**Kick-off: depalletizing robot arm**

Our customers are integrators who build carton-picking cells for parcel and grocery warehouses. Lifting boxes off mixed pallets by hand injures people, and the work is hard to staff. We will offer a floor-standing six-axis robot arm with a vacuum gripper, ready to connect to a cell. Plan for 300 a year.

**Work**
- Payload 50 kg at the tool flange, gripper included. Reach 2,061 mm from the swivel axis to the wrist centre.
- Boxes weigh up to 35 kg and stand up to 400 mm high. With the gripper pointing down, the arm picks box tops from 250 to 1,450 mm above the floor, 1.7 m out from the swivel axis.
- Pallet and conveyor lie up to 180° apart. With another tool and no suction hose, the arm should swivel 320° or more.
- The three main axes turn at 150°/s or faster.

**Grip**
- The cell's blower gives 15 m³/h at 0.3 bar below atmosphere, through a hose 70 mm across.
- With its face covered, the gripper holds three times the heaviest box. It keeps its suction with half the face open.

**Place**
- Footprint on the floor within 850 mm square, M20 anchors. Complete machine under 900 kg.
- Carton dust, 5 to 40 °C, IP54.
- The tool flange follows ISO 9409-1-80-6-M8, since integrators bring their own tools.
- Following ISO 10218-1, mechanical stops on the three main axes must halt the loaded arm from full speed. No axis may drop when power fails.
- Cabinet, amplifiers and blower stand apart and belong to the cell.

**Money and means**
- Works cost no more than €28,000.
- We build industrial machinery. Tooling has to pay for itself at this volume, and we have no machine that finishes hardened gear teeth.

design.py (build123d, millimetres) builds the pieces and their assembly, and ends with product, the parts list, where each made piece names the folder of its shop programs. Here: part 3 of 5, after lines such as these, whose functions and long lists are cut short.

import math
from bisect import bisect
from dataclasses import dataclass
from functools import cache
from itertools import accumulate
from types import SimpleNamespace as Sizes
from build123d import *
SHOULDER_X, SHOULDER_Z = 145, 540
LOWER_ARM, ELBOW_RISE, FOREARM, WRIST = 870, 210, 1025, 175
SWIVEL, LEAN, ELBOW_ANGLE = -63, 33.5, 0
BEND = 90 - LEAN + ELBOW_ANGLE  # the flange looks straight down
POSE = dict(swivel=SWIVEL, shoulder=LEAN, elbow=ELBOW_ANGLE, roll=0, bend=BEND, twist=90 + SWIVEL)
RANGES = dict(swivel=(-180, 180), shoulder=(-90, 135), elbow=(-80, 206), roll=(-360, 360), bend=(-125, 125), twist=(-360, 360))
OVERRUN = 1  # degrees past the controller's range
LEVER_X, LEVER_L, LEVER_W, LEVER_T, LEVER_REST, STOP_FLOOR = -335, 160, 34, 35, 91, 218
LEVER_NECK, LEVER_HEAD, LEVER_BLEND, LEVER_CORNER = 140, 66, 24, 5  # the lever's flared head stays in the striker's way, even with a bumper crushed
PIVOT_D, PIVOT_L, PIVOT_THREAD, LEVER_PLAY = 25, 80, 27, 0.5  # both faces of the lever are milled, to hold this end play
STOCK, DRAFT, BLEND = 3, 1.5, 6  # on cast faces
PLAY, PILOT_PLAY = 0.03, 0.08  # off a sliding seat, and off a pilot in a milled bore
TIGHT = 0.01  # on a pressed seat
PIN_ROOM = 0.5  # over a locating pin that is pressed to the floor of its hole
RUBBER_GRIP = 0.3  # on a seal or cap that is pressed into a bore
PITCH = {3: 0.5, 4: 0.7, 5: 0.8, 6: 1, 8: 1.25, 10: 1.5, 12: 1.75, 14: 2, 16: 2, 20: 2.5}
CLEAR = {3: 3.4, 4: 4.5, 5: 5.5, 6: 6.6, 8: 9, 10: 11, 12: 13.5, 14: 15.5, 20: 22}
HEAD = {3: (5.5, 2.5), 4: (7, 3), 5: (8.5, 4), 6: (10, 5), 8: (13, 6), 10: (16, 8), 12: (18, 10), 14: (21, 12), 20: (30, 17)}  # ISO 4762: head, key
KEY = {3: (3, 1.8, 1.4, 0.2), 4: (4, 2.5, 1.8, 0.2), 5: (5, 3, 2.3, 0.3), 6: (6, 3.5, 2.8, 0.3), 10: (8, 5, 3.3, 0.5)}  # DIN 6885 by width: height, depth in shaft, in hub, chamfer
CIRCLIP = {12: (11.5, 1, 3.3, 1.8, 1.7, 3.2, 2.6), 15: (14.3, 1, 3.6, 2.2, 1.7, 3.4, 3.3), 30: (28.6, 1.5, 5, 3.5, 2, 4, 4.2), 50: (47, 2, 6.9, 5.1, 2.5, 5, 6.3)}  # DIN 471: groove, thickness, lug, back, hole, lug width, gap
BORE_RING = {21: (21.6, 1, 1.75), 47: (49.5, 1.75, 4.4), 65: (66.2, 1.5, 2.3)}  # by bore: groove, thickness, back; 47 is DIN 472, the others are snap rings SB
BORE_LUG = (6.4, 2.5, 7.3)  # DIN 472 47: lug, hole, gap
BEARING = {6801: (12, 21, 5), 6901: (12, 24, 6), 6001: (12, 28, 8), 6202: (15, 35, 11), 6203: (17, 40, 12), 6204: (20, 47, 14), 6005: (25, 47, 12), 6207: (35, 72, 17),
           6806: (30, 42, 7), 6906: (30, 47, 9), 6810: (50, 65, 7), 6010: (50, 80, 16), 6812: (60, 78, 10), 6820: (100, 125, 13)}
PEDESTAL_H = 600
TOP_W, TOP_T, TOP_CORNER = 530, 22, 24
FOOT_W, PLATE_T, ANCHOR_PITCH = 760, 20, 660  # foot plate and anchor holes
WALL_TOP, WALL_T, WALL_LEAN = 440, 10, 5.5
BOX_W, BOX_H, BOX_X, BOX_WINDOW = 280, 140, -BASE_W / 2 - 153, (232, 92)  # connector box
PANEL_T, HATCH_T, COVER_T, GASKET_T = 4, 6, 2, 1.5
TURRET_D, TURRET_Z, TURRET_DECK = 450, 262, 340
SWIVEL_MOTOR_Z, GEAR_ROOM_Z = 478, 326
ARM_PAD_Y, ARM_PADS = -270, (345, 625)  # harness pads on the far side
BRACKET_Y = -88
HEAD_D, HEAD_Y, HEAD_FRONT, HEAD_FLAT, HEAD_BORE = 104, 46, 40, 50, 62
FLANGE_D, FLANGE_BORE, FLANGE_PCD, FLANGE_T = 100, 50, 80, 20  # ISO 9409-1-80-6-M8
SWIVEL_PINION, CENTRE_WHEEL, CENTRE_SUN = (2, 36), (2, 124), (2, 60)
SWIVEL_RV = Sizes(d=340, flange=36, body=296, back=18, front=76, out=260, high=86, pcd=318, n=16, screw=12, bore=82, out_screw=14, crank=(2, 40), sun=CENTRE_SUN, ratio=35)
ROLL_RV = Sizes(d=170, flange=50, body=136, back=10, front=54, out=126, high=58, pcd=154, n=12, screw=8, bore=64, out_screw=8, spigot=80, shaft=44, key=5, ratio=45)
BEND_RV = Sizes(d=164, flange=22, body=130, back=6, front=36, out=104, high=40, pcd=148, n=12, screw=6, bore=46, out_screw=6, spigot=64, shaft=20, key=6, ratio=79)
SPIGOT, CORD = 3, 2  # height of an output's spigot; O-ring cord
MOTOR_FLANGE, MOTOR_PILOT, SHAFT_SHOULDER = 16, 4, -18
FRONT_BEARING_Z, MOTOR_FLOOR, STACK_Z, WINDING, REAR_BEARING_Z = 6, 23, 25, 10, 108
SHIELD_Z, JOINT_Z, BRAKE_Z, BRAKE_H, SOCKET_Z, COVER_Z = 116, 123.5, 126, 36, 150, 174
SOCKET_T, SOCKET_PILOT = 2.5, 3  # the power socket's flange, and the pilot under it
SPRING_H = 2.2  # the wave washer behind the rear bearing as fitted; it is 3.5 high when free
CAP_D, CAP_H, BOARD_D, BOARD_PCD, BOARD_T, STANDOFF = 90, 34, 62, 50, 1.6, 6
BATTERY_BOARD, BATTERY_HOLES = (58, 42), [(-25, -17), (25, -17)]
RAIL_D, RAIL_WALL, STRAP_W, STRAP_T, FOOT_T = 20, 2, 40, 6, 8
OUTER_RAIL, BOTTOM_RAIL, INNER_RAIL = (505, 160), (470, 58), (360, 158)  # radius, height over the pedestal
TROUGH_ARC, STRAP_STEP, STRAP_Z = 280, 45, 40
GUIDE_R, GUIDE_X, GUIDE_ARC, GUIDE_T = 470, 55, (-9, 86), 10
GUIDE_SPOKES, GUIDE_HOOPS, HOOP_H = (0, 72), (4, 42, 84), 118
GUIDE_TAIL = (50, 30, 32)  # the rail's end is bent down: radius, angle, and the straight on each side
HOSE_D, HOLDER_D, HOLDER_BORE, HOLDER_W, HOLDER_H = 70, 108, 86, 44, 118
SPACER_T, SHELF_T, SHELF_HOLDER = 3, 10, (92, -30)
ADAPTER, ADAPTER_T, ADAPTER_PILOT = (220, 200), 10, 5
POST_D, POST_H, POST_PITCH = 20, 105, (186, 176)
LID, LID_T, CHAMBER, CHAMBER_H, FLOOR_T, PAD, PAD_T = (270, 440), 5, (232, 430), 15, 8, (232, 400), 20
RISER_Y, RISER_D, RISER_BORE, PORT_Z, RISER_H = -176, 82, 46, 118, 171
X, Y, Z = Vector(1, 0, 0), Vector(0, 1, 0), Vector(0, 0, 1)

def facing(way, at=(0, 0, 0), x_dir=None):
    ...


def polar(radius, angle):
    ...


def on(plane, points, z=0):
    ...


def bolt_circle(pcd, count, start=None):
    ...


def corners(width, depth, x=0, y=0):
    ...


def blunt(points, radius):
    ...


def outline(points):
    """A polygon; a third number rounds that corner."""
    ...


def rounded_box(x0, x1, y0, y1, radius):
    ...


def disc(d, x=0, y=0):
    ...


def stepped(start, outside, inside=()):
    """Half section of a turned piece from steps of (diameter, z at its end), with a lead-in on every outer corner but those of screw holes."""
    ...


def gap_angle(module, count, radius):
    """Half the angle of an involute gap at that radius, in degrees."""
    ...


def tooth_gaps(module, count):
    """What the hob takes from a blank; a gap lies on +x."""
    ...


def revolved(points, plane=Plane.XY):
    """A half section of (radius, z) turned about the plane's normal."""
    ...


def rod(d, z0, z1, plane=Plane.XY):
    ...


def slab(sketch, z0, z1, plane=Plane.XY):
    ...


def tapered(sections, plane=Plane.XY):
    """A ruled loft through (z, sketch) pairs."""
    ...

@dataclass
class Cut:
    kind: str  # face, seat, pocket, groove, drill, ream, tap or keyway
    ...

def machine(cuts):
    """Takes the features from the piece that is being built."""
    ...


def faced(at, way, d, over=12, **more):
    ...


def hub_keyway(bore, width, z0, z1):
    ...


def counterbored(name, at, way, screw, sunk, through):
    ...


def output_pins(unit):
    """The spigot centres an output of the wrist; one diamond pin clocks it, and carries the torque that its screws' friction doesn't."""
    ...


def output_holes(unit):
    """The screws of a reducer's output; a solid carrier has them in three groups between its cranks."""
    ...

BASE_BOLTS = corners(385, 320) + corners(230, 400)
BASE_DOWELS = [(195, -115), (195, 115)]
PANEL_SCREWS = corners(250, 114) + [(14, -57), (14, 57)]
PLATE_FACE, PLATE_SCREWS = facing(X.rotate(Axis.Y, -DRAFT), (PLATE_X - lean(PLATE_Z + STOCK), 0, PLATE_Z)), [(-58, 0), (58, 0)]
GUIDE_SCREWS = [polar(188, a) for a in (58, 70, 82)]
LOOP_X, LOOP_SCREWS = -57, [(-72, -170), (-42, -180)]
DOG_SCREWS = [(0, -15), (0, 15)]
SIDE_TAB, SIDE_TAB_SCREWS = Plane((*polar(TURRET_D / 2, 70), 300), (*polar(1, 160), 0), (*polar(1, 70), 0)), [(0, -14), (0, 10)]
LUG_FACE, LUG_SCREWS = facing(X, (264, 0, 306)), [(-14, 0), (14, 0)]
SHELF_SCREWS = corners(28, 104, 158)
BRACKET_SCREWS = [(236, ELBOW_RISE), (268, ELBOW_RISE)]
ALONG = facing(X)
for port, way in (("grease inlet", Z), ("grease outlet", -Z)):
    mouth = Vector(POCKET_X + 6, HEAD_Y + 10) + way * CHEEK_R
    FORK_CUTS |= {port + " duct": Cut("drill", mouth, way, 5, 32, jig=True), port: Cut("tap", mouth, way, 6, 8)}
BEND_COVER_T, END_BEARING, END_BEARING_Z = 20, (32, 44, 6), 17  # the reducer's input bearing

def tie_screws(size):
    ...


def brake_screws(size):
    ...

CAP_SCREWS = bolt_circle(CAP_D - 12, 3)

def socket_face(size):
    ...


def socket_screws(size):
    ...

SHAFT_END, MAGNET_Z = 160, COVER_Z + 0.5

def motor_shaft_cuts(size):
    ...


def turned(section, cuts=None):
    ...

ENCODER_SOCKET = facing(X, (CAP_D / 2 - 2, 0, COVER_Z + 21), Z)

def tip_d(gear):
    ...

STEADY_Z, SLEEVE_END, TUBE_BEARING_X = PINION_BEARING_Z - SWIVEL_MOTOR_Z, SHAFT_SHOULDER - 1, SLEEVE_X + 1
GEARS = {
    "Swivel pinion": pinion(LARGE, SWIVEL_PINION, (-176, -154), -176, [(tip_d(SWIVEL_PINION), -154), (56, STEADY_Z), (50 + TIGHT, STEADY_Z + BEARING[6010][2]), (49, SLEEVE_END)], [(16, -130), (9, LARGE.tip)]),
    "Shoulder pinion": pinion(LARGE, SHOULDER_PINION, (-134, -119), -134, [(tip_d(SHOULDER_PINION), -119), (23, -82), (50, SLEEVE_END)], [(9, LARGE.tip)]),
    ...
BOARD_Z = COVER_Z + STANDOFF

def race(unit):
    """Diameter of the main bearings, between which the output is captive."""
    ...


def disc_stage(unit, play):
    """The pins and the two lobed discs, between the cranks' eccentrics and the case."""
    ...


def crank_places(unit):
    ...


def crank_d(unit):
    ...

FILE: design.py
def reducer_output(unit):
    back, spigot = 2 - unit.back, [(unit.spigot - PLAY, unit.high + SPIGOT)] if hasattr(unit, "spigot") else []
    with BuildPart() as output:
        add(revolved(stepped(back, [(unit.out - PLAY, 2), (race(unit), unit.front - 12), (unit.out - PILOT_PLAY, unit.high), *spigot], [(unit.bore, unit.high + SPIGOT * len(spigot))])))
        with Locations(*output_holes(unit)):
            through = unit is ROLL_RV or unit is BEND_RV
            add(rod(CLEAR[unit.out_screw], back, unit.high) if through else rod(unit.out_screw, unit.high - 2 * unit.out_screw, unit.high), mode=Mode.SUBTRACT)
        for at in output_pins(unit):
            add(rod(8, unit.high - (8 + PIN_ROOM if unit is BEND_RV else 12), unit.high, facing(Z, at)), mode=Mode.SUBTRACT)
        if spigot:
            add(rod(unit.bore + 8, 3.95, 16.05), mode=Mode.SUBTRACT)
        elif unit is SWIVEL_RV:
            add(rod(100.1, back, -4), mode=Mode.SUBTRACT)
            add(rod(108.1, -12.05, -4), mode=Mode.SUBTRACT)
        if not spigot:
            add(disc_stage(unit, 0.3), mode=Mode.SUBTRACT)
            with Locations(*crank_places(unit)):
                add(rod(crank_d(unit) + 0.1, back, 44 if unit is SWIVEL_RV else unit.high), mode=Mode.SUBTRACT)
                add(rod(crank_d(unit) + 8.1, 3.95, 26.05), mode=Mode.SUBTRACT)
                if unit is not SWIVEL_RV:
                    add(rod(tip_d(unit.crank) + 3, unit.high - 18, unit.high), mode=Mode.SUBTRACT)
    return output.part


def reducer_crank(unit):
    d = crank_d(unit)
    gear = -34 if unit is SWIVEL_RV else unit.high - 14
    with BuildPart() as crank:
        with BuildSketch(Plane.XY.offset(gear)):
            Circle(tip_d(unit.crank) / 2)
            add(tooth_gaps(*unit.crank), mode=Mode.SUBTRACT)
        extrude(amount=10)
        add(rod(d, min(gear - 3, 4 - unit.back), max(gear + 13, 42)))
        add(rod(d + 8, 4, 26))
    return crank.part


def centre_gear():
    with BuildPart() as gear:
        add(revolved(stepped(TURRET_Z - GEAR_ROOM_Z - 13, [(100 + TIGHT, TURRET_Z - GEAR_ROOM_Z), (106, -20), (100, -12), (108, -4.05)], [(86, -4.05)])))
        for teeth, z0, width in ((CENTRE_WHEEL, -60, 18), (CENTRE_SUN, -37, 16)):
            with BuildSketch(Plane.XY.offset(z0)):
                Circle(tip_d(teeth) / 2)
                add(tooth_gaps(*teeth), mode=Mode.SUBTRACT)
                Circle(48, mode=Mode.SUBTRACT)
            extrude(amount=width)
    return gear.part


def reducer_input(unit):
    back, end, journal = 2 - unit.back, unit.high, []
    if unit is BEND_RV:
        back, journal = -END_BEARING_Z, [(END_BEARING[0] - 0.1, back)]
    with BuildPart() as shaft:
        add(revolved(stepped(back, [*journal, (unit.bore - 0.1, 4), (unit.bore + 7.9, 16), (unit.bore - 0.1, end)], [(unit.shaft, end)])))
        add(hub_keyway(unit.shaft, unit.key, back, end), mode=Mode.SUBTRACT)
    return shaft.part


def mitre_gear(gear):
    """Its apex is the origin and its back looks along +z; the keyway lies a quarter pitch off a gap, so that two of them mesh with their keys square."""
    m, cone, rim = gear.module, gear.module * gear.teeth / math.sqrt(2), math.sqrt(0.5)
    toe = 1 - gear.face / cone
    at = lambda share, height: (share * (cone + height) * rim, share * (cone - height) * rim)
    flank = [(cone + h) * math.radians(gap_angle(m, gear.teeth / rim, cone + h)) for h in (-1.25 * m, 0, 1.2 * m)]
    with BuildPart() as gap:
        for share in (toe - 0.05, 1.05):
            with BuildSketch(Plane(Vector(rim, 0, rim) * cone * share, (rim, 0, -rim), (rim, 0, rim))):
                half = [(share * h, share * w) for h, w in zip((-1.25 * m, 0, 1.2 * m), flank)]
                add(outline(half + [(h, -w) for h, w in half[::-1]]))
        loft(ruled=True)
    front, heel, bore = at(toe, -1.6 * m), at(1, -2.2 * m), gear.bore / 2
    with BuildPart() as part:
        add(revolved([(bore, front[1]), front, at(toe, m), at(1, m), heel, (gear.hub / 2, heel[1]), (gear.hub / 2, gear.back - gear.collar), (bore + 1.4, gear.back - gear.collar), (bore + 1.4, gear.back), (bore, gear.back)]))
        with PolarLocations(0, gear.teeth, 90 / gear.teeth):
            add(gap.part, mode=Mode.SUBTRACT)
        add(hub_keyway(gear.bore, gear.key, 0, gear.back), mode=Mode.SUBTRACT)
    return part.part


# ---- Standard parts
def cap_screw(d, length):
    head, key = HEAD[d]
    with BuildPart() as screw:
        add(revolved([(0, -length), (d / 2 - 0.4, -length), (d / 2, 0.4 - length), (d / 2, 0), (head / 2, 0), (head / 2, 0.9 * d), (head / 2 - 0.1 * d, d), (0, d)]))
        with BuildSketch(Plane.XY.offset(d)):
            RegularPolygon(key / 2, 6, major_radius=False)
        extrude(amount=-0.55 * d, mode=Mode.SUBTRACT)
    return screw.part


def shoulder_screw():
    with BuildPart() as screw:
        add(revolved(stepped(-PIVOT_THREAD, [(20, 0), (PIVOT_D - 2 * PLAY, PIVOT_L), (36, PIVOT_L + 16)])))
        with BuildSketch(Plane.XY.offset(PIVOT_L + 16)):
            RegularPolygon(6, 6, major_radius=False)
        extrude(amount=-10, mode=Mode.SUBTRACT)
    return screw.part


def bumper_block(bumper):
    with BuildPart() as block:
        Box(bumper.wide, bumper.thick, bumper.high, align=(Align.CENTER, Align.MIN, Align.MIN))
        chamfer(block.edges().filter_by(Axis.X), 2)
        with Locations(*[(x, y, bumper.high) for x, y in bumper.holes]):
            CounterBoreHole(CLEAR[bumper.screw] / 2, HEAD[bumper.screw][0] / 2 + 0.5, bumper.sunk)
    return block.part


def ring(bore, d, width):
    return revolved([(bore / 2, 0), (d / 2, 0), (d / 2, width), (bore / 2, width)])


def bearing_ring(number, outer):
    bore, d, width = BEARING[number]
    land, half, back = (bore + 0.32 * (d - bore) + 0.1 * outer) / 2, 0.15 * width - 0.02 * outer, (d if outer else bore) / 2
    track = [(land, width / 2 - half), (land - 0.6, width / 2 - half), (land - 0.6, width / 2 + half), (land, width / 2 + half)]
    return revolved([(back, 0), (land, 0), *track, (land, width), (back, width)])


def lip_seal(shaft, d, width, preload=0.06):
    r, h = shaft / 2, (d + RUBBER_GRIP - shaft) / 2
    return revolved([(r + a * h, b * width) for a, b in ((0.2, 0), (1, 0), (1, 1), (0.72, 1), (0.72, 0.3), (0.36, 0.3), (0.36, 0.92), (0.2, 0.92), (-preload, 0.74), (-preload, 0.68), (0.2, 0.3))])


def wave_washer(size):
    bore, d, thick = size.spring
    wave = lambda radius: Edge.make_spline([(*polar(radius, a), (SPRING_H - thick) / 2 * (1 + polar(1, 3 * a)[0])) for a in range(0, 360, 10)], periodic=True)
    with BuildPart() as washer:
        extrude(Face.make_surface_from_curves(wave(bore / 2), wave(d / 2)), amount=thick, dir=Z)
    return washer.part


def o_ring(seat):
    with BuildPart() as seal:
        Torus(seat / 2 - 0.4 * CORD, CORD / 2)
    return seal.part


def parallel_key(width, length):
    with BuildPart() as key:
        with BuildSketch():
            SlotOverall(length, width)
        extrude(amount=KEY[width][0])
        chamfer(key.faces().filter_by(Axis.Z).edges(), KEY[width][3])
    return key.part


def circlip(shaft):
    groove, thick, lug, back, hole, wide, gap = CIRCLIP[shaft]
    inner, across = groove / 2, (gap + wide) / 2
    with BuildPart() as clip:
        with BuildSketch() as sketch:
            with Locations((0, 0.2 * back)):
                Circle(inner + 0.8 * back)
            with Locations((-across, -0.6 * inner), (across, -0.6 * inner)):
                Rectangle(wide, inner + lug, align=(Align.CENTER, Align.MAX))
            Circle(inner + lug, mode=Mode.INTERSECT)
            Circle(inner, mode=Mode.SUBTRACT)
            Rectangle(gap, inner + 2 * lug, align=(Align.CENTER, Align.MAX), mode=Mode.SUBTRACT)
            fillet(sketch.vertices(), 0.15 * back)
            down = math.sqrt((inner + lug - hole) ** 2 - across ** 2)
            with Locations((-across, -down), (across, -down)):
                Circle(hole / 2, mode=Mode.SUBTRACT)
        extrude(amount=thick)
    return clip.part


def bore_circlip(bore):
    (groove, thick, back), (lug, hole, gap) = BORE_RING[bore], BORE_LUG
    outer, across = groove / 2, gap / 2 + hole
    with BuildPart() as clip:
        with BuildSketch() as sketch:
            Circle(outer)
            with Locations((0, -0.2 * back)):
                Circle(outer - 0.8 * back, mode=Mode.SUBTRACT)
            Rectangle(gap + 4 * hole, outer - 2, align=(Align.CENTER, Align.MAX))
            Circle(outer - lug, mode=Mode.SUBTRACT)
            Rectangle(gap, groove, align=(Align.CENTER, Align.MAX), mode=Mode.SUBTRACT)
            fillet(sketch.vertices().filter_by_position(Axis.Y, -outer, -lug), 0.15 * back)
            down = math.sqrt((outer - lug + hole) ** 2 - across ** 2)
            with Locations((-across, -down), (across, -down)):
                Circle(hole / 2, mode=Mode.SUBTRACT)
        extrude(amount=thick)
    return clip.part


def snap_ring(bore):
    groove, thick, back = BORE_RING[bore]
    with BuildPart() as clip:
        with BuildSketch():
            Circle(groove / 2)
            Circle(groove / 2 - back, mode=Mode.SUBTRACT)
            Rectangle(3 * back, groove, align=(Align.CENTER, Align.MAX), mode=Mode.SUBTRACT)
        extrude(amount=thick)
    return clip.part


def dowel(d, length):
    """Hardened and ground to m6; each is shut in between two blind holes."""
    return revolved(stepped(0, [(d + TIGHT, length)]))


def diamond_pin(d, length):
    """Shank p6, head g6, a relief between them. The head bears on two lands at +-y only, so that its distance along x from the round dowel or spigot is free."""
    land, waist = d / 8, d / 3
    with BuildPart() as pin:
        add(revolved(stepped(0, [(d - TIGHT, d - 0.5), (d - 0.4, d), (d + 2 * TIGHT, length)])))
        with BuildSketch():
            Circle(2 * d)
            add(outline([(waist, 0), (land, d / 2), (0, d), (-land, d / 2), (-waist, 0), (-land, -d / 2), (0, -d), (land, -d / 2)]), mode=Mode.SUBTRACT)
        extrude(amount=d, mode=Mode.SUBTRACT)
    return pin.part


def end_cap():
    return revolved(stepped(0, [(HEAD_BORE + RUBBER_GRIP, 7)]))


def hex_fitting(thread, reach, flats, high, top):
    """A threaded stub below z = 0, a hexagon, and round steps of (diameter, z at its end) above."""
    with BuildPart() as fitting:
        add(revolved(stepped(-reach, [(thread, high), *top])))
        with BuildSketch():
            RegularPolygon(flats / 2, 6, major_radius=False)
        extrude(amount=high)
    return fitting.part


def standoff():
    with BuildPart() as post:
        add(hex_fitting(3, 6, 5.5, STANDOFF, []))
        add(rod(3, 1, STANDOFF), mode=Mode.SUBTRACT)
    return post.part


CLIP_W, CLIP_T, CLIP_LINER, CLIP_LEGS = 15, 1, 1.8, 2.2
CLIP = {18: (18.5, 8, 296), 20: (19.5, 8.5, 298), 22: (20.5, 9, 299)}  # by bundle: from it to the screw, and the liner's straight and arc


def clip_eye(d):
    """Where the bundle lies in a P-clip, from its screw; it runs along y."""
    return Vector(CLIP[d][0], 0, d / 2 + CLIP_LINER + CLIP_T)


def clip_band(d):
    screw, _, eye = clip_eye(d)
    end, r, knee, upper = screw + CLIP_W / 2, eye - CLIP_T / 2, 2, CLIP_LEGS - CLIP_T / 2
    fall = math.degrees(math.asin((eye - upper - knee) / (r + knee)))
    x = polar(r + knee, fall)[0]
    with BuildPart() as band:
        with BuildLine(Plane.XZ) as path:
            Line((end, CLIP_T / 2), (0, CLIP_T / 2))
            CenterArc((0, eye), r, -90, -270 - fall)
            CenterArc((x, upper + knee), knee, 180 - fall, 90 + fall)
            Line((x, upper), (end, upper))
        with BuildSketch(Plane((end, 0, CLIP_T / 2), Y, -X)):
            Rectangle(CLIP_W, CLIP_T)
        sweep(path=path.line)
        with Locations((screw, 0)):
            Cylinder(3.2, 10, mode=Mode.SUBTRACT)
        fillet(band.edges().filter_by(Axis.Z).group_by(Axis.X)[-1], 0.4 * CLIP_W)
    return band.part


def clip_liner(d):
    with BuildPart() as liner:
        with BuildSketch(Plane.YZ) as channel:
            with Locations((0, (CLIP_T + CLIP_LINER - 0.8) / 2)):
                Rectangle(CLIP_W + 2.4, CLIP_T + CLIP_LINER + 0.8)
            with Locations((0, CLIP_T / 2)):
                Rectangle(CLIP_W + 0.1, CLIP_T + 0.1, mode=Mode.SUBTRACT)
            with Locations((0, -0.5)):
                Rectangle(CLIP_W - 4, 1.2, mode=Mode.SUBTRACT)
        extrude(amount=CLIP[d][1])
        revolve(channel.sketch, axis=Axis((0, 0, clip_eye(d).Z), Y), revolution_arc=CLIP[d][2])
        split(bisect_by=Plane.XY)
    return liner.part


SOCKET_REACH = 9


def socket_mouth(size):
    return Vector(size.plug + 6, 0, size.plug / 2 + 9)


def power_socket(size):
    mouth = socket_mouth(size)
    with BuildPart() as socket:
        with BuildSketch():
            RectangleRounded(size.socket_flange, size.socket_flange, 3)
            with Locations(*socket_screws(size)):
                Circle(CLEAR[3] / 2, mode=Mode.SUBTRACT)
        extrude(amount=SOCKET_T)
        add(revolved(stepped(-SOCKET_PILOT, [(size.socket - 0.3, 0), (size.plug + 1, mouth.Z + size.plug / 2)])))
        add(rod(size.plug - 3, 0, mouth.X, facing(X, (0, 0, mouth.Z))))
    return socket.part


# ---- Flat pieces: outline, thickness, holes of (diameter, places), windows, and what is drilled afterwards
def flat(rim, thick, holes=(), windows=(), cuts=None):
    return Sizes(rim=rim, thick=thick, holes=holes, windows=windows, cuts=cuts or {})


def tapped(points, d, thick):
    return Cut("tap", on(Plane.XY, points, thick), Z, d, thick + 2 * PITCH[d])


def flat_face(piece):
    with BuildSketch() as sketch:
        add(outline(piece.rim) if isinstance(piece.rim, list) else piece.rim())
        for d, places in piece.holes:
            with Locations(*places):
                Circle(d / 2, mode=Mode.SUBTRACT)
        for window in piece.windows:
            add(outline(window), mode=Mode.SUBTRACT)
    return sketch.sketch


def plate(piece):
    with BuildPart() as part:
        extrude(flat_face(piece), amount=piece.thick, dir=Z)
        machine(piece.cuts)
    return part.part

def guide_frame_rim():
    inner, outer = 238, 274
    with BuildSketch() as sketch:
        Circle(outer)
        Circle(inner, mode=Mode.SUBTRACT)
        add(outline([(0, 0), polar(600, -6), polar(600, 42), polar(600, 88)]), mode=Mode.INTERSECT)
        add(outline([polar(174, 53), polar(250, 53), polar(262, 70), polar(250, 87), polar(174, 87), polar(174, 70)]))
        for angle in GUIDE_SPOKES:
            start = 250 - polar(GUIDE_X, angle)[0]
            with Locations(Pos(GUIDE_X, 0) * Rot(0, 0, angle) * Pos(start, 0)):
                Rectangle(GUIDE_R + 8 - start, STRAP_W, align=(Align.MIN, Align.CENTER))
    return sketch.sketch


def pedestal_top_rim():
    with BuildSketch() as sketch:
        Rectangle(TOP_W, TOP_W)
        chamfer(sketch.vertices(), TOP_CORNER)
    return sketch.sketch


def stop_lever_rim():
    half = [(0, LEVER_W / 2), (LEVER_NECK, LEVER_W / 2, LEVER_BLEND), (LEVER_L, LEVER_HEAD / 2, LEVER_CORNER)]
    with BuildSketch() as sketch:
        add(outline([(x, -y, *radius) for x, y, *radius in half] + half[::-1]))
        Circle(30)
        fillet(sketch.vertices().filter_by_position(Axis.X, 20, 29), 12)
    return sketch.sketch


WALL_RISE = PEDESTAL_H - PLATE_T - TOP_T
WALL_H = (WALL_RISE - polar(WALL_T, WALL_LEAN)[1]) / polar(1, WALL_LEAN)[0]
WALL_SPREAD = polar(WALL_H, WALL_LEAN)[1]
WALL_IN = WALL_TOP / 2 - WALL_T  # each wall butts on the inside of the next
MAIN_SOCKETS, MAIN_SOCKET_SCREWS = [(-90, 0), (-20, 0)], (32, 103)
USER_SOCKET, AIR_PORT, BUS_PORT, BATTERY_AT = (33, -20), (33, 26), (88, 40), (88, -15)
BUS_SCREWS, BATTERY_SCREWS = [(-15, 0), (15, 0)], corners(44, 74)
BOX_AT, IO_BOX = (-155, -14), (200, 90, 40)
IO_SCREWS = corners(IO_BOX[0] + 16, 60)
TAB_TOP = TURRET_DECK - LUG_FACE.origin.Z
SHELF_CLIPS, TOOL_CLIP = [(70, 84), (-110, 84)], (110, 50)
LID_SCREWS = [(hand * (CHAMBER[0] / 2 - 7), k * (CHAMBER[1] - 14) / 8) for hand in (-1, 1) for k in range(-4, 5)] + corners(110, CHAMBER[1] - 14)
RISER_SCREWS = corners(56, 38)
SUCTION_HOLES = [(38 * i, 40 * j) for i in range(-2, 3) for j in range(-4, 5)]
PAD_CELL = (30, 32)  # 45 of them hold 1,250 N at 0.3 bar, three times the heaviest box
RESTRICTOR, WELL = 1.2, (5, 5)  # an uncovered cell leaks 0.56 m3/h at 0.3 bar, half the pad 12; the well over each keeps the fine hole short
PANEL_RIM = blunt(corners(BOX_W - 10, BOX_H - 6), 5)
HATCH_RIM, HATCH_WINDOW, BUS_RIM = blunt(corners(58, 86), 4), (46, 62), blunt(corners(42, 22), 4)
CHAMBER_ROOM = blunt(corners(CHAMBER[0] - 28, CHAMBER[1] - 28), 6)
FLATS = {
    "Pedestal foot": flat(blunt(corners(FOOT_W, FOOT_W), 30), PLATE_T, [(24, corners(ANCHOR_PITCH, ANCHOR_PITCH)), (420, [(0, 0)])]),
    "Pedestal top": flat(pedestal_top_rim, TOP_T + STOCK, cuts={  # whole in the middle, where it closes the base from below
        "mounting face": faced((0, 0, TOP_T), Z, TOP_W + 40, length=TOP_W + 40),
        "bolts": tapped(BASE_BOLTS, 20, TOP_T), "dowels": Cut("ream", on(Plane.XY, BASE_DOWELS, TOP_T), Z, 12, 15, jig=True),
        "trough": tapped([(247, y) for y in (-13, 13)] + corners(26, 2 * 247), 8, TOP_T)}),
    "Pedestal wall": flat([(-WALL_IN - WALL_SPREAD, 0), (WALL_IN + WALL_T + WALL_SPREAD, 0), (WALL_IN + WALL_T, WALL_H), (-WALL_IN, WALL_H)], WALL_T),
    # Gaskets are drawn as cut; their screws squeeze them by a fifth
    "Panel gasket": flat(PANEL_RIM, GASKET_T, [(CLEAR[6], PANEL_SCREWS)], [blunt(corners(*BOX_WINDOW), 10)]),
    "Connector panel": flat(PANEL_RIM, PANEL_T, [(CLEAR[6], PANEL_SCREWS), (25.5, [USER_SOCKET]), (20.5, [AIR_PORT]), (12, [BUS_PORT])],
                            [blunt(corners(35, 82, *at), 2) for at in MAIN_SOCKETS] + [blunt(corners(*HATCH_WINDOW, *BATTERY_AT), 2)],
                            {"screws": tapped([p for at in MAIN_SOCKETS for p in corners(*MAIN_SOCKET_SCREWS, *at)] + [(x + BUS_PORT[0], y + BUS_PORT[1]) for x, y in BUS_SCREWS]
                                              + [(x + BATTERY_AT[0], y + BATTERY_AT[1]) for x, y in BATTERY_SCREWS], 4, PANEL_T)}),
    "Battery cover": flat(HATCH_RIM, HATCH_T, cuts={"screws": Cut("drill", on(Plane.XY, BATTERY_SCREWS, HATCH_T), Z, CLEAR[4], HATCH_T + 1),
                                                    "standoffs": tapped([(y, x) for x, y in BATTERY_HOLES], 3, HATCH_T)}),
    "Battery gasket": flat(HATCH_RIM, GASKET_T, [(CLEAR[4], BATTERY_SCREWS)], [blunt(corners(*HATCH_WINDOW), 2)]),
    "Fieldbus cover": flat(BUS_RIM, COVER_T, [(CLEAR[4], BUS_SCREWS)]),
    "Fieldbus gasket": flat(BUS_RIM, GASKET_T, [(CLEAR[4], BUS_SCREWS)]),
    "Type plate": flat(blunt(corners(136, 44), 4), COVER_T, [(CLEAR[4], PLATE_SCREWS)]),
    "Guide frame": flat(guide_frame_rim, GUIDE_T, cuts={"screws": Cut("drill", on(Plane.XY, GUIDE_SCREWS, GUIDE_T), Z, CLEAR[8], GUIDE_T + 1)}),
    "Guide tab": flat([(-32, -20, 6), (32, -20, 6), (32, TAB_TOP), (-20, TAB_TOP), (-32, 12, 6)], GUIDE_T, cuts={"screws": Cut("drill", on(Plane.XY, LUG_SCREWS, GUIDE_T), Z, CLEAR[8], GUIDE_T + 1)}),
    "Guide side tab": flat([(-28, -28, 6), (28, -28, 6), (28, TURRET_DECK - SIDE_TAB.origin.Z), (-28, TURRET_DECK - SIDE_TAB.origin.Z)], GUIDE_T,
                           cuts={"screws": Cut("drill", on(Plane.XY, SIDE_TAB_SCREWS, GUIDE_T), Z, CLEAR[8], GUIDE_T + 1)}),
    "Stop lever": flat(stop_lever_rim, LEVER_T, cuts={"pivot": Cut("ream", (0, 0, LEVER_T), Z, PIVOT_D, LEVER_T + 1)}),
    "Shelf spacer": flat(blunt(corners(48, 128, 158), 6), SPACER_T, [(CLEAR[8], SHELF_SCREWS)]),  # it holds the shelf clear of the roll motor
    "Elbow shelf": flat(blunt([(-278, -67), (187, -67), (187, 67), (110, 100), (-140, 100), (-278, 44)], 10), SHELF_T, [(CLEAR[8], SHELF_SCREWS)], [blunt(corners(194, 50, *BOX_AT), 12)],
                        {"holder": tapped([SHELF_HOLDER], 10, SHELF_T), "tool clip": tapped([TOOL_CLIP], 6, SHELF_T), "clips": Cut("drill", on(Plane.XY, SHELF_CLIPS, SHELF_T), Z, CLEAR[6], SHELF_T + 1),
                         "box": tapped([(x + BOX_AT[0], y + BOX_AT[1]) for x, y in IO_SCREWS], 5, SHELF_T)}),
    "Chamber lid": flat(blunt(corners(*LID), 8), LID_T, [(CLEAR[5], LID_SCREWS + [(x, y + RISER_Y) for x, y in RISER_SCREWS]), (CLEAR[8], corners(*POST_PITCH)), (RISER_BORE, [(0, RISER_Y)])]),
    "Chamber frame": flat(blunt(corners(*CHAMBER), 8), CHAMBER_H, windows=[CHAMBER_ROOM], cuts={"screws": Cut("drill", on(Plane.XY, LID_SCREWS, CHAMBER_H), Z, CLEAR[5], CHAMBER_H + 1)}),
    "Chamber gasket": flat(blunt(corners(*CHAMBER), 8), GASKET_T, [(CLEAR[5], LID_SCREWS)], [CHAMBER_ROOM]),
    "Riser gasket": flat(lambda: disc(RISER_D), GASKET_T, [(CLEAR[5], RISER_SCREWS), (RISER_BORE, [(0, 0)])]),
    "Restrictor plate": flat(blunt(corners(*CHAMBER), 8), FLOOR_T, cuts={
        "wells": Cut("drill", on(Plane.XY, SUCTION_HOLES, FLOOR_T), Z, *WELL, jig=True),
        "restrictors": Cut("drill", on(Plane.XY, SUCTION_HOLES, FLOOR_T - WELL[1]), Z, RESTRICTOR, FLOOR_T - WELL[1] + 1),
        "screws": tapped(LID_SCREWS, 5, FLOOR_T)}),
    "Foam pad": flat(blunt(corners(*PAD), 8), PAD_T, windows=[blunt(corners(*PAD_CELL, *at), 6) for at in SUCTION_HOLES]),
}


def make_pedestal_foot():
    return plate(FLATS["Pedestal foot"])


def make_pedestal_top():
    return plate(FLATS["Pedestal top"])


def make_pedestal_wall():
    return plate(FLATS["Pedestal wall"])


def make_panel_gasket():
    return plate(FLATS["Panel gasket"])


def make_connector_panel():
    return plate(FLATS["Connector panel"])


def make_battery_cover():
    return plate(FLATS["Battery cover"])


def make_battery_gasket():
    return plate(FLATS["Battery gasket"])


def make_fieldbus_cover():
    return plate(FLATS["Fieldbus cover"])


def make_fieldbus_gasket():
    return plate(FLATS["Fieldbus gasket"])


def make_type_plate():
    return plate(FLATS["Type plate"])


def make_guide_frame():
    return plate(FLATS["Guide frame"])


def make_guide_tab():
    return plate(FLATS["Guide tab"])


def make_guide_side_tab():
    return plate(FLATS["Guide side tab"])


def make_stop_lever():
    return plate(FLATS["Stop lever"])


def make_shelf_spacer():
    return plate(FLATS["Shelf spacer"])


def make_elbow_shelf():
    return plate(FLATS["Elbow shelf"])


def make_chamber_lid():
    return plate(FLATS["Chamber lid"])


def make_chamber_frame():
    return plate(FLATS["Chamber frame"])


def make_chamber_gasket():
    return plate(FLATS["Chamber gasket"])


def make_riser_gasket():
    return plate(FLATS["Riser gasket"])


def make_restrictor_plate():
    return plate(FLATS["Restrictor plate"])


def make_foam_pad():
    return plate(FLATS["Foam pad"])


# ---- Bent strips: the corners of the middle line in XZ, width along Y, and holes of (leg, distance from the leg's first corner, y, diameter)
def strip(line, width, thick, holes=()):
    return Sizes(line=line, width=width, thick=thick, radius=1.5 * thick, holes=holes)


def bent(piece):
    line = [Vector(x, 0, z) for x, z in piece.line]
    with BuildPart() as part:
        with BuildLine() as path:
            FilletPolyline(*line, radius=piece.radius + piece.thick / 2)
        with BuildSketch(Plane(line[0], Y, line[1] - line[0])):
            Rectangle(piece.width, piece.thick)
        sweep(path=path.line)
        for leg, along, y, d in piece.holes:
            way = (line[leg + 1] - line[leg]).normalized()
            add(rod(d, -piece.thick, piece.thick, Plane(line[leg] + way * along + Y * y, Y, way.cross(Y))), mode=Mode.SUBTRACT)
    return part.part


STRAP_OFF = (RAIL_D + STRAP_T) / 2
STRAP_SLOPE = (OUTER_RAIL[0] - BOTTOM_RAIL[0]) / (OUTER_RAIL[1] - BOTTOM_RAIL[1])
STRAP_LEG = [(OUTER_RAIL[0] + (z - OUTER_RAIL[1]) * STRAP_SLOPE - STRAP_OFF * math.hypot(1, STRAP_SLOPE), z) for z in (OUTER_RAIL[1] + 8, STRAP_Z + STRAP_T / 2)]
LOOP_START, LOOP_Y, LOOP_CLIP = 156, 270, 34
TONGUE_R, TONGUE_T, TONGUE_ANGLE, TONGUE_BEND, TONGUE_L, TONGUE_CLIP = 220, 8, 20, 60, 46, (28, -8)
STRIPS = {
    "Trough strap": strip([*STRAP_LEG, (INNER_RAIL[0] + STRAP_OFF, STRAP_LEG[1][1]), (INNER_RAIL[0] + STRAP_OFF, INNER_RAIL[1] + 8)], STRAP_W, STRAP_T),
    "Trough foot": strip([(232, FOOT_T / 2), (290, FOOT_T / 2), (350, STRAP_Z - FOOT_T / 2), (440, STRAP_Z - FOOT_T / 2)], 54, FOOT_T, [(0, 15, y, CLEAR[8]) for y in (-13, 13)]),
    "Guide hoop": strip([(GUIDE_R - STRAP_OFF, 2), (GUIDE_R - STRAP_OFF, HOOP_H), (GUIDE_R - 100, HOOP_H)], STRAP_W, STRAP_T),
    "Harness duct": strip([(-56, 1), (-32, 1), (-24, 35), (24, 35), (32, 1), (56, 1)], ARM_PADS[1] - ARM_PADS[0], 2,
                          [(leg, along, y, CLEAR[5]) for leg, along in ((0, 9), (4, 15)) for y in (-130, 130)]),
    "Loop bracket": strip([(LOOP_START, 2), (LOOP_Y, 2), (LOOP_Y, 52)], 56, 4, [(0, -y - LOOP_START, x - LOOP_X, CLEAR[8]) for x, y in LOOP_SCREWS] + [(1, LOOP_CLIP, 0, CLEAR[6])]),
}


def make_trough_strap():
    return bent(STRIPS["Trough strap"])


def make_trough_foot():
    return bent(STRIPS["Trough foot"])


def make_guide_hoop():
    return bent(STRIPS["Guide hoop"])


def make_harness_duct():
    return bent(STRIPS["Harness duct"])


def make_loop_bracket():
    return bent(STRIPS["Loop bracket"])


# The elbow's bracket aims the harness through the one sector that the lower arm never sweeps; its tongue ends short of the arm, which passes it in an overrun.
BRACKET = Plane((0, BRACKET_Y, 0), X.rotate(Axis.Y, -TONGUE_ANGLE), -Y)
TONGUE_WAY = X.rotate(Axis.Y, TONGUE_BEND - 180)
TONGUE_KNEE = Plane((TONGUE_R, 0, TONGUE_T / 2), Y, Y.cross(TONGUE_WAY))
TONGUE = strip([(TONGUE_R + 40, TONGUE_T / 2), (TONGUE_R, TONGUE_T / 2), tuple(TONGUE_KNEE.origin + TONGUE_WAY * TONGUE_L)[::2]], 40, TONGUE_T, [(1, *TONGUE_CLIP, CLEAR[6])])


def on_bracket(points):
    return [tuple(BRACKET.to_local_coords(Vector(x, BRACKET_Y, z)))[:2] for x, z in points]


BRACKET_CLIP = (278, 165)
BRACKET_PLATE = flat([(TONGUE_R + 24, 20), (TONGUE_R + 24, -20), *blunt(on_bracket([(292, 96), (312, 30), (372, 132), (304, 182), (286, 228), (218, 228), (216, 116)]), 6)], TONGUE.thick,
                     [(CLEAR[8], on_bracket(BRACKET_SCREWS)), (CLEAR[6], on_bracket([BRACKET_CLIP]))])


def make_elbow_bracket():
    with BuildPart() as bracket:
        add(plate(BRACKET_PLATE))
        add(bent(TONGUE))
    return bracket.part


# ---- Rolled rails: radius and arc, from +x
RAILS = {"Outer rail": (OUTER_RAIL[0], TROUGH_ARC), "Bottom rail": (BOTTOM_RAIL[0], TROUGH_ARC), "Inner rail": (INNER_RAIL[0], TROUGH_ARC), "Guide rail": (GUIDE_R, GUIDE_ARC[1] - GUIDE_ARC[0], GUIDE_TAIL)}


def rail_path(radius, arc, tail=None):
    with BuildLine() as path:
        bow = CenterArc((0, 0), radius, 0, arc)
        if tail:
            knee, angle, straight = tail
            drop, ahead = polar(knee, angle)
            lead = Line(bow @ 1, bow @ 1 + (bow % 1) * straight)
            bend = TangentArc(lead @ 1, lead @ 1 + (bow % 1) * ahead - Z * (knee - drop), tangent=bow % 1)
            Line(bend @ 1, bend @ 1 + (bend % 1) * straight)
    return path.wire()


def rail(radius, *shape):
    path = rail_path(radius, *shape)
    with BuildPart() as tube:
        with BuildSketch(Plane.XZ):
            with Locations((radius, 0)):
                Circle(RAIL_D / 2)
                Circle(RAIL_D / 2 - RAIL_WALL, mode=Mode.SUBTRACT)
        sweep(path=path)
    return tube.part


def make_outer_rail():
    return rail(*RAILS["Outer rail"])


def make_bottom_rail():
    return rail(*RAILS["Bottom rail"])


def make_inner_rail():
    return rail(*RAILS["Inner rail"])


def make_guide_rail():
    return rail(*RAILS["Guide rail"])


# ---- Swivel dog and the gripper's machined pieces
DOG = (44, 60, 38)  # it works the cell's zone switch
DOG_CUTS = counterbored("screws", on(Plane.XY, DOG_SCREWS, DOG[2]), Z, 8, 14, DOG[2])


def make_swivel_dog():
    with BuildPart() as dog:
        with BuildSketch():
            Rectangle(*DOG[:2])
        extrude(amount=DOG[2])
        machine(DOG_CUTS)
    return dog.part


ADAPTER_H = ADAPTER_T + ADAPTER_PILOT
ADAPTER_PLATE = flat(blunt(corners(*ADAPTER), 12), ADAPTER_H, [(44, [(0, 0)])], cuts={  # mates with ISO 9409-1-80-6-M8
    "flange pilot": Cut("seat", (0, 0, ADAPTER_H), Z, FLANGE_D, ADAPTER_PILOT),
    "flange screws": Cut("drill", on(Plane.XY, bolt_circle(FLANGE_PCD, 6), ADAPTER_T), Z, CLEAR[8], ADAPTER_T + 0.5),
    "pin": Cut("ream", (FLANGE_PCD / 2, 0, ADAPTER_T), Z, 8, 6.5),
    "post screws": Cut("drill", on(Plane.XY, corners(*POST_PITCH), ADAPTER_H), Z, CLEAR[8], ADAPTER_H + 0.5)})


def make_gripper_adapter():
    return plate(ADAPTER_PLATE)


POST = (stepped(0, [(POST_D, POST_H)]), {"top": Cut("tap", (0, 0, POST_H), Z, 8, 18), "foot": Cut("tap", (0, 0, 0), -Z, 8, 18)})


def make_gripper_post():
    return turned(*POST)


CUFF_Z, CUFF_TOP, SPIGOT_D, RISER_CLIP = 141, 203, 63, (0, -47, PORT_Z)
RISER_RIB = 108  # a rib runs round above the ports, and one below
BEAD_D, BEAD_Z = 66, RISER_H - 6  # the cuff is clamped behind it
RISER = (stepped(0, [(RISER_D, 14), (58, 62), (RISER_D, 95), (RISER_RIB, 100), (100, CUFF_Z - 5), (RISER_RIB, CUFF_Z), (SPIGOT_D, BEAD_Z), (BEAD_D, RISER_H)], [(RISER_BORE, RISER_H)]),
         {"lid screws": Cut("tap", on(Plane.XY, RISER_SCREWS), -Z, 5, 9),
          "valve spot": faced((47, 0, PORT_Z), X, 34, 5), "valve port": Cut("tap", (47, 0, PORT_Z), X, 20, 29, pitch=1.5),
          "sensor spot": faced((-47, 0, PORT_Z), -X, 22, 5), "sensor port": Cut("tap", (-47, 0, PORT_Z), -X, 10, 27, pitch=1),
          "clip spot": faced(RISER_CLIP, -Y, 35, 5), "clip screw": Cut("tap", RISER_CLIP, -Y, 6, 12)})


def make_hose_riser():
    return turned(*RISER)


# ---- Bought fittings
def main_socket():
    with BuildPart() as socket:  # bulkhead housing of size 16B, with its two locking levers
        with BuildSketch(Plane.XY.offset(12)):
            RectangleRounded(57, 128, 6)
            Rectangle(43, 116, mode=Mode.SUBTRACT)
            Rectangle(57, 36, mode=Mode.SUBTRACT)
        extrude(amount=12)
        add(slab(rounded_box(-22, 22, -57, 57, 4), 0, 4))
        add(slab(rounded_box(-21.5, 21.5, -46.5, 46.5, 5), 4, 28))
        add(slab(rounded_box(-17, 17, -40, 40, 2), -14, 0))
        add(slab(rounded_box(-17.5, 17.5, -42, 42, 2), 12, 28), mode=Mode.SUBTRACT)
        with Locations(*corners(*MAIN_SOCKET_SCREWS)):
            add(rod(CLEAR[4], 0, 4), mode=Mode.SUBTRACT)
    return socket.part


def air_port():
    with BuildPart() as port:
        add(hex_fitting(20, 16, 24, 14, []))
        add(rod(16.662, 3, 14), mode=Mode.SUBTRACT)  # Rc3/8
        add(rod(5, -16, 3), mode=Mode.SUBTRACT)
    return port.part


def nut(thread, flats, high):
    with BuildPart() as part:
        with BuildSketch():
            RegularPolygon(flats / 2, 6, major_radius=False)
            Circle(thread / 2, mode=Mode.SUBTRACT)
        extrude(amount=high)
    return part.part


def io_box():
    length, width, high = IO_BOX
    with BuildPart() as box:
        add(slab(rounded_box(-length / 2, length / 2, -width / 2, width / 2, 6), 0, high))
        fillet(box.edges().group_by(Axis.Z)[-1], 3)
        add(slab(rounded_box(-length / 2 - 16, length / 2 + 16, -40, 40, 5), 0, 4))
        with Locations(*IO_SCREWS):
            add(rod(CLEAR[5], 0, 4), mode=Mode.SUBTRACT)
        with BuildSketch(Plane.XY.offset(high - 11)):  # the lid's seam
            Rectangle(length + 2, width + 2)
            RectangleRounded(length - 2, width - 2, 5, mode=Mode.SUBTRACT)
        extrude(amount=1, mode=Mode.SUBTRACT)
        with Locations(*corners(length - 18, width - 18)):  # and its screws
            add(rod(7, high, high + 2.5))
    return box.part


HOLDER_EARS, HOLDER_FLOOR = [(0, -50), (0, 50)], 25


def hose_holder(side):
    """The saddle (-1) or the cap (1) of a split holder whose hose runs along x."""
    with BuildPart() as half:
        add(rod(HOLDER_D, -HOLDER_W / 2, HOLDER_W / 2, ALONG))
        Box(20, HOLDER_D + 6, 36)
        add(tapered([(-HOLDER_H, rounded_box(-20, 20, -20, 20, 8)), (-46, rounded_box(-20, 20, -26, 26, 8))]))
        add(rod(HOLDER_BORE, -HOLDER_W, HOLDER_W, ALONG), mode=Mode.SUBTRACT)
        add(revolved(stepped(-HOLDER_H - 1, [(CLEAR[10], HOLDER_FLOOR - HOLDER_H), (19, 0)])), mode=Mode.SUBTRACT)
        with Locations(*HOLDER_EARS):
            for d, z0, z1 in ((5, -15, 0), (CLEAR[5], 0, 18), (10, 18, 60)):
                add(rod(d, z0, z1), mode=Mode.SUBTRACT)
        split(bisect_by=Plane.XY, keep=Keep.TOP if side > 0 else Keep.BOTTOM)
    return half.part


def hose_trumpet():
    edge, seat, bore = HOLDER_W / 2, HOLDER_BORE / 2, HOSE_D / 2
    return revolved([(bore + 3, -edge - 4), (seat + 4, -edge - 4), (seat + 4, -edge), (seat, -edge), (seat, edge), (seat + 6, edge), (54, edge + 20, 3), (50, edge + 27, 2), (bore, edge, 20), (bore, -edge)], ALONG)


def rail_plug():
    bore = RAIL_D - 2 * RAIL_WALL
    ribs = [step for z in (-8, -5, -2) for step in ((bore - 3, z - 1), (bore + 0.8, z))]
    return revolved(stepped(-10, [*ribs, (bore - 3, 0), (RAIL_D, 4)]))


def hose_cuff():
    return revolved(stepped(CUFF_Z, [(80, CUFF_TOP)], [(SPIGOT_D - 1, BEAD_Z), (BEAD_D - 1, RISER_H), (HOSE_D, CUFF_TOP)]))


def band_clamp():
    with BuildPart() as clamp:
        add(ring(79.4, 81, 9))
        add(slab(rounded_box(40.2, 50, -12, 12, 2), -1, 10))
    return clamp.part


BASE = Pos(0, 0, PEDESTAL_H) * Rot(0, 0, -90)
TURRET = BASE * Rot(0, 0, SWIVEL)
LOWER = TURRET * Pos(SHOULDER_X, 0, SHOULDER_Z) * Rot(0, LEAN - 90, 0)
ELBOW = LOWER * Pos(LOWER_ARM, 0, 0) * Rot(0, 90 - ELBOW_ANGLE, 0)
FORE = ELBOW * Pos(0, 0, ELBOW_RISE)
FORK = FORE * Pos(FOREARM, 0, 0) * Rot(0, BEND, 0)
GRIPPER = Pos((FORK * Pos(WRIST, 0, 0)).position)


def point(frame, *at):
    return [round(v, 4) for v in (frame * Pos(Vector(*at))).position]


def toward(frame, way):
    return [round(v, 7) for v in (frame * Pos(way)).position - frame.position]


def up(z):
    return Pos(0, 0, z)


FLIP = Rot(180, 0, 0)


def aimed(at, centre=(0, 0)):
    """A diamond pin's place: it is relieved toward the dowel or spigot that centres the piece."""
    return Pos(*at) * Rot(0, 0, math.degrees(math.atan2(at[1] - centre[1], at[0] - centre[0])))


def locating_pins(first, second):
    return [("Dowel 6x16", Pos(*first)), ("Diamond pin 6x16", aimed(second, first))]


def meshing(frame, gear, mate_frame, mate):
    """The frame turned about its z until the gear on it meshes with the mate."""
    def bearing(a, b):
        seen = (a.inverse() * b).position
        return math.degrees(math.atan2(seen.Y, seen.X))
    alike = Vector(toward(frame, Z)).dot(Vector(toward(mate_frame, Z)))
    return frame * Rot(0, 0, bearing(frame, mate_frame) + (180 + alike * bearing(mate_frame, frame) * mate[1]) / gear[1])


# ---- Fitting: each copy is put once, with its place, its body, its joins and its step of the order
PLACES, BODIES, JOINS, JOINTS, COUPLES, GROUPS, STOPS = {}, {"base": []}, [], [], [], [], []


class Bench:
    """One sub-assembly. A copy comes from the side of its own frame that `come` names."""

    def __init__(self, name):
        self.name, self.steps = name, []

    def together(self, items, come=Z, travel=None):
        names = []
        for piece, place, body in items:
            PLACES.setdefault(piece, []).append(place)
            names.append(f"{piece}-{len(PLACES[piece])}")
            BODIES.setdefault(body, []).append(names[-1])
        self.step(names, toward(items[0][1], come), travel)
        return names

    def step(self, names, way, travel):
        self.steps.append({"put": names} | ({"from": way, "travel": travel or 250} if self.steps else {}))

    def sideways(self, frame, move):
        """The last step begins with a move from the side."""
        step = self.steps[-1]
        step["path"] = [list(Vector(step.pop("from")) * step.pop("travel")), toward(frame, move)]

    def put(self, piece, place, body, come=Z, travel=None, **joins):
        name = self.together([(piece, place, body)], come, travel)[0]
        JOINS.extend([name, other, kind] for kind, others in joins.items() for other in ([others] if isinstance(others, str) else others))
        return name

    def take(self, bench, frame, come=Z, travel=None):
        GROUPS.append({"group": bench.name, "steps": bench.steps})
        self.step(["@" + bench.name], toward(frame, come), travel)

    def screws(self, d, length, frame, points, body):
        return self.together([(f"Screw M{d}x{length}", frame * Pos(*p), body) for p in points], Z, length + 10)

    def bearing(self, number, place, outer, inner, come=Z, housing=None, shaft=None, travel=None):
        names = self.together([(f"Bearing {number} outer", place, outer), (f"Bearing {number} inner", place, inner)], come, travel)
        JOINS.extend([name, seat, "press"] for name, seat in zip(names, (housing, shaft)) if seat)
        return names

    def key(self, frame, cut, body, shaft):
        return self.put(f"Key {cut.d}x{cut.length}", frame * facing(X, cut.at[0], Z).location * up(-cut.depth), body, travel=cut.depth + 1.5, press=shaft)

    def retain(self, gear, apex, body, shaft):
        """The circlip before a mitre gear."""
        self.put(f"Circlip {gear.bore}", apex * up(gear.toe) * FLIP, body, travel=gear.toe - gear.start + 0.3, snap=shaft)

    def grease(self, frame, cut, body, outlet=None):
        for piece, port, k in (("Grease nipple", cut, 0), ("Grease plug", outlet or cut, -1)):
            self.put(piece, frame * facing(port.way, port.at[k]).location, body, travel=20)

    def clip(self, name, d, frame, body, sheet=0, wall=0):
        """A P-clip on a tapped hole, with a nut behind a sheet, or with its screw from behind a wall; those of the arm's harness have a name, and close round it."""
        place = frame * Pos(clip_eye(d).X, 0) * Rot(0, 0, 180)
        _, liner = self.together([(f"Clip band {d}", place, body), (f"Clip liner {d}", place, body)], Z, 20)
        if name:
            HOLDS[name] = {"by": liner, "at": point(frame, clip_eye(d)), "along": toward(frame, Y), "after": liner}
        near, far = frame * up(CLIP_LEGS), frame * up(-sheet - wall) * FLIP
        self.screws(6, 5 * round((wall + 9) / 5) if wall else max(12, sheet + 8), far if wall else near, [(0, 0)], body)
        if sheet or wall:
            self.put("Nut M6", near if wall else far, body, travel=12)

    def bumpers(self, bumper, places, body):
        names = self.together([(bumper.name, place, body) for place in places], Z, 60)
        self.together([(f"Screw M{bumper.screw}x{bumper.length}", place * Pos(*p, bumper.high - bumper.sunk), body) for place in places for p in bumper.holes], Z, 60)
        return names


HOLDS, MOTORS = {}, {}
TRUNK, DECK, UPPER, TOOL_PAIR = 22, 20, 18, 22  # the bundles' diameters


def hinge(name, carrier, body, frame, way=Z, **more):
    JOINTS.append({"name": name, "type": "hinge", "on": carrier, "moves": body, "at": point(frame), "axis": toward(frame, way), **more})


def driven(axis, carrier, body, frame, way=Z):
    hinge(axis, carrier, body, frame, way, range=[end - POSE[axis] for end in RANGES[axis]])


def hard_stops(axis, *pairs):
    STOPS.extend({"joint": axis, "at": end + hand * OVERRUN - POSE[axis], "between": pair} for end, hand, pair in zip(RANGES[axis], (-1, 1), pairs))


def geared(body, carrier, frame, drive, ratio, between, **more):
    """A shaft on a hinge of its own name, which follows another."""
    hinge(body, carrier, body, frame)
    COUPLES.append({"follows": body, "drive": drive, "ratio": ratio, "between": between, **more})


def fit_motor(host, axis, size, stack, mount, rotor, body, swing, bolt):
    """Builds a servo motor with its pinion and bolts it on; swing turns its angled socket. Gives the pinion."""
    spin, frame, gear = axis + " rotor", size.name, GEARS[axis.title() + " pinion"]
    cuts, kind = motor_shaft_cuts(size), f"{size.stator}x{stack}"
    core, motor = Bench(axis + " rotor set"), Bench(axis + " motor")
    shaft = core.put(frame + " motor shaft", rotor, spin)
    magnets = core.put("Rotor " + kind, rotor, spin, glue=shaft)
    housing = motor.put(frame + " motor housing", mount, body)
    core.bearing(size.front, rotor * up(FRONT_BEARING_Z), body, spin, -Z, housing, shaft)
    core.bearing(size.rear, rotor * up(REAR_BEARING_Z), body, spin, Z, None, shaft)
    stator, windings = motor.together([("Stator " + kind, mount, body), ("Windings " + kind, mount, body)])
    JOINS.append([stator, housing, "press"])  # it drops into the housing heated to 160 C
    motor.take(core, mount)
    motor.put(f"Seal {size.seal[0]}", mount * up(size.seal[2] - MOTOR_PILOT) * FLIP, body, press=housing)
    motor.put(frame + " wave washer", mount * up(REAR_BEARING_Z + BEARING[size.rear][2]), body)
    motor.put(frame + " motor shield", mount, body)
    motor.key(rotor, cuts["brake keyway"], spin, shaft)
    brake, _ = motor.together([(frame + " brake", mount * up(BRAKE_Z), body), (frame + " brake disc", rotor * up(BRAKE_Z), spin)])
    motor.screws(5, 45, mount * up(BRAKE_Z + BRAKE_H), brake_screws(size), body)
    cover = motor.put(frame + " brake cover", mount, body)
    outlet = mount * socket_face(size).location * Rot(0, 0, swing)
    motor.screws(size.tie_screw, 70, mount * up(COVER_Z), tie_screws(size), body)
    power = motor.put(frame + " power socket", outlet, body, travel=50)
    motor.screws(3, 8, outlet * up(SOCKET_T), socket_screws(size), body)
    carrier = motor.put("Magnet carrier", rotor, spin, glue=shaft)
    motor.put("Encoder magnet", rotor * up(MAGNET_Z), spin, glue=carrier)
    motor.together([("Standoff", mount * Pos(*p, COVER_Z), body) for p in bolt_circle(BOARD_PCD, 3, 0)])
    board = motor.put("Encoder board", mount * up(BOARD_Z), body)
    motor.screws(3, 6, mount * up(BOARD_Z + BOARD_T), bolt_circle(BOARD_PCD, 3, 0), body)
    cap = Bench(axis + " encoder cap")
    cap.put("Encoder cap", mount, body)
    signal = cap.put("Encoder socket", mount * ENCODER_SOCKET.location, body)
    motor.take(cap, mount)
    motor.screws(4, 35, mount * up(COVER_Z + CAP_H - 5), CAP_SCREWS, body)
    motor.key(rotor, cuts["pinion keyway"], spin, shaft)
    if axis == "swivel":
        steady = Bench("swivel pinion set")
        name = steady.put("Swivel pinion", rotor, spin)
        steady.bearing(6010, rotor * up(STEADY_Z), body, spin, Z, None, name)
        motor.take(steady, rotor, -Z)
    else:
        name = motor.put(axis.title() + " pinion", rotor, spin, -Z)
    seat = gear.seat
    if seat == size.tip - 1:
        motor.put("Pinion washer", rotor * up(seat) * FLIP, spin)
        seat -= 2
    motor.screws(size.end_screw, max(16, 5 * round((size.tip - seat + 14) / 5)), rotor * up(seat) * FLIP, [(0, 0)], spin)
    host.take(motor, mount)
    host.screws(size.bolt, bolt, mount * up(MOTOR_FLANGE), bolt_circle(size.pcd, 4), body)
    MOTORS[axis] = Sizes(size=size, stack=stack, mount=mount, outlet=outlet, stator=stator, windings=windings, rotor=magnets, brake=brake, cover=cover, board=board, power=power, signal=signal)
    return name


def build_reducer(axis, unit, frame, case, output, inner, turn=0):
    """A reducer with the O-ring of its pilot; inner: its turning parts. Gives the bench and the copies."""
    bench, name = Bench(axis + " reducer"), axis.title() + " reducer "
    names = bench.together([(name + "case", frame, case), (name + "output", frame * Rot(0, 0, turn), output), (name + "seal", frame * up(unit.front) * FLIP, case),
                            *[(name + part, place, body) for part, place, body in inner]])
    bench.put(f"O-ring {unit.body}", frame * up(-unit.back / 2), case, -Z)
    return bench, names


def cranks(axis, unit, frame, sun):
    return [("crank", meshing(frame * Pos(*p), unit.crank, sun, unit.sun), f"{axis} crank {k + 1}") for k, p in enumerate(crank_places(unit))]


def fit_pedestal(cell):
    bench = Bench("pedestal")
    foot = bench.put("Pedestal foot", Location(), "base")
    stand = Pos(0, -WALL_IN - WALL_SPREAD, PLATE_T) * Rot(90 - WALL_LEAN, 0, 0)
    walls = [bench.put("Pedestal wall", Rot(0, 0, 90 * k) * stand, "base", Z.rotate(Axis.X, WALL_LEAN), weld=foot) for k in range(4)]
    JOINS.extend([walls[k - 1], walls[k], "weld"] for k in range(4))
    top = bench.put("Pedestal top", BASE * up(-TOP_T), "base", weld=walls)
    cell.take(bench, BASE)
    for at in BASE_DOWELS:
        cell.put("Dowel 12x30", BASE * Pos(*at, -14), "base", press=top)
